**Background**

Coil winders who build switched-mode power supplies buy magnetic core halves singly. They push two into a wound bobbin and clip, tape or glue them to make a transformer. We need an E-shaped half with a round centre post, in size ER 48/21/21.

**Goals**

- Smallest cross-section anywhere in the flux path: at least 220 mm². This keeps a 400 V sine-wave primary at 100 kHz and 0.1 T peak to about 41 turns.
- Core loss: at most 2 W a half at 100 kHz, 0.1 T and 100 °C.
- Contact faces in one plane within 0.01 mm, so that inductance repeats from pair to pair.
- Winding leads leave through both open sides without scraping their enamel.
- Mass: at most 75 g a half.
- Cost: at most €1.20 a half, ex works.

**Constraints**

- Volume: 500,000 halves a year.
- Outline fixed by the size: 48 ±1 mm long, 21 ±0.4 mm deep, 21 ±0.2 mm high. The second half has the same outline.
- Bobbin: bore 18.6 mm, round flanges 36.8 mm across, 29 mm long over both ends. It must go in freely at every size we ship.
- The customer's clips press on the backs with 20 to 60 N. Some customers tape the pair or set it on a heat sink instead.
- Continuous duty indoors, with the core at up to 100 °C.
- Chips and surface flaws within the limits of the IEC 63093 series.
- The maker is a magnetics factory with strip stamping, coil winding, machining, coating, moulding, powder preparation, extrusion, grinding, presses, tumbling and kilns. Outside firms supply tooling, resins, strip and packaging.

## Design

**What the bobbin and the outline leave me**

The outline is fixed at 48 x 21 x 21 mm, and the bobbin claims the middle of it. What I can choose is how to share the rest between post, legs and base, what the half is made of, and how it gets its shape. The same flux passes through the post, then half of it through each side of the base and each leg. The narrowest of the three sets the volts per turn, so I want them nearly equal and all above 220 mm².

**Material**

At 100 kHz, steel laminations lose too much to eddy currents. Pressed iron powder has lower losses than steel, but its permeability is low and it weighs about 7 g/cm³. The half comes to about 13.5 cm³, so iron powder would weigh about 95 g against the 75 g allowed. Nickel-zinc ferrite has the resistivity but loses more than manganese-zinc at this frequency. I take manganese-zinc power ferrite at 4.8 g/cm³. It doesn't rust, so it needs no coating, which helps the cost. Its Curie point is above 200 °C, well clear of the 100 °C duty.

The price is brittleness. A weak batch may bear only 20 MPa in tension, and I use that figure for every load.

**Sharing out the section**

I expect the kiln to hold size within 1%, with up to 0.1 mm of bow. Every fit with the bobbin has to survive that.

The post is 18 mm across. Fired 1% large it is 18.18 mm, which leaves 0.21 mm a side in the 18.6 mm bore. At 18.4 mm it would grow to 18.58 mm and jam in practice. An 18 mm post has 254 mm² of section.

The window circle is 37.7 mm. Fired 1% small it is 37.32 mm, still 0.26 mm a side clear of the 36.8 mm flanges.

The base gets what the bobbin leaves in height. Half the bobbin is 14.5 mm long. With a 6 mm base the window is 15 mm high. If the base fires 1% thick and bows by 0.1 mm, and the half is ground to its low limit of 20.8 mm, 14.64 mm remains, or 0.14 mm to spare. A 6.4 mm base would leave 14.24 mm in the same case, and the faces wouldn't close. Two sides of 21 x 6 mm, less their rounded upper edges, give 249 mm².

The legs need more thought. The simplest leg is a flat slab outside the window circle: 24 - 18.85 = 5.15 mm thick and 21 mm deep. Two of those give 216 mm² before any rounding, under the target. The bobbin is round, though, so there is unused room beside it towards the open sides. I hollow each leg on the window circle and let it thicken away from the middle.

Carrying that arc right out to the side faces would add about 8 mm² for the two legs. It would also end each leg in a corner of about 56 degrees, which chips, and it would narrow the opening for the leads to about 31 mm. So I stop the arc at short flats 34.4 mm apart, where the leg is 6.8 mm thick and its corner is square before rounding. A 1 mm radius blends arc and flat. Two legs now have 248 mm², so legs, base and post lie within 3% of each other.

Clip grooves across the back would stop a clip from wandering. A groove 1 mm deep leaves 5 mm of base, or about 207 mm² for both sides, which misses the target, and the bobbin leaves no room to thicken the base by as much. The back stays plain. That also suits tape and a heat sink, and gives the half a flat to stand on in the kiln and on the grinder. A clip can still wander on it, so customers must be asked whether the bobbin holds theirs sideways; if not, the clip needs side tabs.

**Edges and roots**

Leads leave over the long upper edges of the base and past the leg tips. I round all of these to 1.8 mm. The outer upright corners get 1 mm, so that they chip less in tumbling and handling.

Post and legs meet the base in 0.5 mm fillets. A 1 mm fillet would be kinder to the ferrite, but with a large post it would stand 0.39 mm high at the edge of a centred bobbin's bore, where only 0.14 mm is free at worst. The 0.5 mm fillet stands 0.09 mm high there.

**Pressed to shape, ground on three faces**

At 500,000 a year, cutting the window out of a fired block with diamond tools is too slow for the price, and most of the window would leave as sludge. I press the powder dry, along the post, in a carbide die. The shape allows this: every wall runs parallel to the post, there are no undercuts or cross holes, and there are only two levels, the window floor and the tops. The rounding along the base edge needs a thin lip on the punch, and its wear has to be watched.

The die is made oversize for about 15% shrinkage. The halves are fired lying on their backs, then tumbled gently.

As-fired tops won't do for the joint. A gap of 0.1 mm is crossed twice by the flux, and at a permeability of about 2,000 that equals 400 mm of ferrite, in a path of about 100 mm for the pair. Even 0.01 mm equals 40 mm. So the post and both legs finish in one open plane and are ground together in one holding, under a roughing and a finishing wheel. Their top edges stay sharp, which keeps the full contact area.

The blank needs stock for this. I press for 21.4 mm fired height. If it comes out 1% low (0.21 mm) and bowed by 0.1 mm, about 0.09 mm is left to grind on the lowest face. With only 0.25 mm of stock that face would be missed by 0.06 mm.

The post is level with the legs, so the pair has no deliberate air gap. A choke maker can have the post ground shorter.

**Putting a pair together**

The half itself needs no assembly and no bought parts. The customer winds the bobbin, solders the leads, wipes the ground faces, pushes in one half from each end until the faces meet, and clips or glues the pair.

**Check against the brief**

- Flux section, 220 mm²: met. The legs are smallest at 248 mm², or about 243 mm² fired 1% small. At 248 mm² a turn gives 4.44 x 100,000 x 0.1 x 0.000248 = 11.0 V, so 400 V needs 37 turns.
- Core loss, 2 W: to be tested. I estimate 1.6 W.
- Faces within 0.01 mm: to be tested, by gauging after grinding.
- Leads: met in the closed pair, with 1.8 mm radii along the base edges and down the leg tips. The ground top edges are sharp, so the leads must be held clear of them while the halves go in.
- Mass, 75 g: met. 13.5 cm³ x 4.8 g/cm³ = 65 g.
- Cost: not costed. Pressing to shape, one ground plane and no coating serve it. Powder, tooling and each process step have to be summed against €1.20 before release.
- Volume: the press, kiln and through-feed grinding route is chosen for it; line capacity is to be tested.
- Outline: met. Firing moves the length by 0.48 mm of the 1 mm allowed and the depth by 0.21 mm of 0.4 mm; grinding sets the height, to be held within 0.2 mm.
- Bobbin: met with the bobbin centred on the post, with at least 0.21 mm a side at the post, 0.26 mm a side at the flanges (0.16 mm if a leg bows in by 0.1 mm) and 0.14 mm at each end, of which the post's root fillet takes 0.09 mm. Not shown with the bobbin pushed to one side: against the post the fillet stands up to 0.5 mm high, so at the worst sizes the faces close only if the bobbin can slide back towards the centre. The base must therefore come down to 5.6 mm, which leaves 0.54 mm at each end and still 232 mm² of section; the fit is then to be tested.
- Clips, 60 N: met. If the post carries nothing, the base bends over about 42 mm between the legs: 60 x 42 / 4 = 630 N mm, on about 122 mm³, is 5 MPa. Even doubled by the notch at the post's root, that makes 10 MPa against the 20 MPa limit.
- 100 °C duty: met by the material, with its Curie point above 200 °C and saturation above 0.3 T at 100 °C, against 0.1 T in use; the temperature rise in a wound transformer is to be tested.
- Surface flaws: to be tested, by inspection after grinding.

The legs are the weak spot. A side push of 100 N on a tip, 15 mm above the window floor, gives 1,500 N mm on a section modulus of about 100 mm³. That is 15 MPa before any notch effect, too close to 20 MPa. A notch factor of 1.4 at the root would take it past that. Thicker legs would take room from the bobbin, so this stays open: the half must never be levered out of a bobbin, and needs a puller that grips the base and draws it straight along the post. Customers have yet to be asked whether they can use one.

The flange fit also depends on the kiln. At 2% small the window would be 36.95 mm and the clearance under 0.1 mm a side, so 1% has to be held. Finally, the ferrite counts as a conductor, so all insulation is left to the bobbin and tape.

design.py (build123d, millimetres) builds the pieces and their assembly, and ends with product, the parts list, where each made piece names the folder of its shop programs. Its other words: bodies: what moves as one, the first standing still; order: each copy with the way it comes from, and how far; part_of: the larger machine; carries: the load of its use; yearly: how many are made in a year; spec: the ratings, loads, sizes and flows of such a product; tools: tool points with their payload.

FILE: design.py
from build123d import *


LENGTH = 48
DEPTH = 21
HEIGHT = 21  # to the ground faces, which meet a second ER 48/21/21 half
BASE_H = 6  # leaves an ER 48/21/21 bobbin 30 between the bases of a pair
POST_D = 18  # goes into the bore of an ER 48 bobbin
WINDOW_D = 37.7  # goes round the flanges of an ER 48 bobbin
MOUTH_W = 34.4  # between the flats at the tips of the legs
CORNER_R = 1
MOUTH_R = 1.8  # down the leg tips and along the base, where the winding passes
BLEND_R = 1  # between a leg's arc and its flats
ROOT_R = 0.5
MATERIAL = "ceramic ferrite MnZn"


def make_core_half(height=HEIGHT):
    with BuildPart() as core:
        # Block with a plain flat back, without clip grooves
        with BuildSketch():
            RectangleRounded(LENGTH, DEPTH, CORNER_R)
        extrude(amount=height)

        # Winding window, open to both sides
        with BuildSketch(Plane.XY.offset(BASE_H)) as window:
            Circle(WINDOW_D / 2)
            Rectangle(MOUTH_W, LENGTH)
            fillet(window.vertices().filter_by_position(Axis.Y, -DEPTH / 2, DEPTH / 2), BLEND_R)
        extrude(amount=height, mode=Mode.SUBTRACT)

        # Fillets at the roots of the legs
        floor = core.faces().filter_by(Plane.XY).sort_by(Axis.Z)[1]
        fillet(floor.edges().filter_by(Axis.X, reverse=True), ROOT_R)

        # Rounded rims of both mouths
        rims = core.faces().filter_by(Plane.XZ).edges()
        rims = rims.filter_by_position(Axis.X, -WINDOW_D / 2, WINDOW_D / 2)
        fillet(rims.filter_by_position(Axis.Z, BASE_H / 2, height), MOUTH_R)

        # Centre post, level with the legs (no air gap), and the fillet at its root
        with BuildSketch():
            Circle(POST_D / 2)
        extrude(amount=height)
        fillet(core.edges(Select.NEW).filter_by_position(Axis.Z, BASE_H / 2, height / 2), ROOT_R)
    return core.part


if __name__ == "__main__":
    core_half = make_core_half()
    assembly = Compound(children=[
        Location((0, 0, 0)) * core_half,  # Core half-1
    ])

product = {
    "name": "Ferrite core half ER 48/21/21",
    "yearly": 500000,
    "part_of": "switched-mode power transformer",
    "pieces": {
        "Core half": {"folder": "core_half", "material": MATERIAL, "finish": "#5e605c ferrite"},
    },
    "bodies": {"core": ["Core half-1"]},
    "order": [{"put": ["Core half-1"]}],
    "carries": [{"on": ["Core half-1"], "newtons": 60}],  # the clips press the second half on
    "spec": {
        "size": [LENGTH, DEPTH, HEIGHT],
        "grams": 65,
        "mates": [["Core half-1", "ER core 48"]],
        "swap": {"pull": [0, 0, -1], "grip": "Core half-1", "live": False, "tools": True},
        "hz": 100000,
        "watts_lost": 1.6,  # one half, at 0.1 T and 100 C
        "cooling": "AN",
    },
}
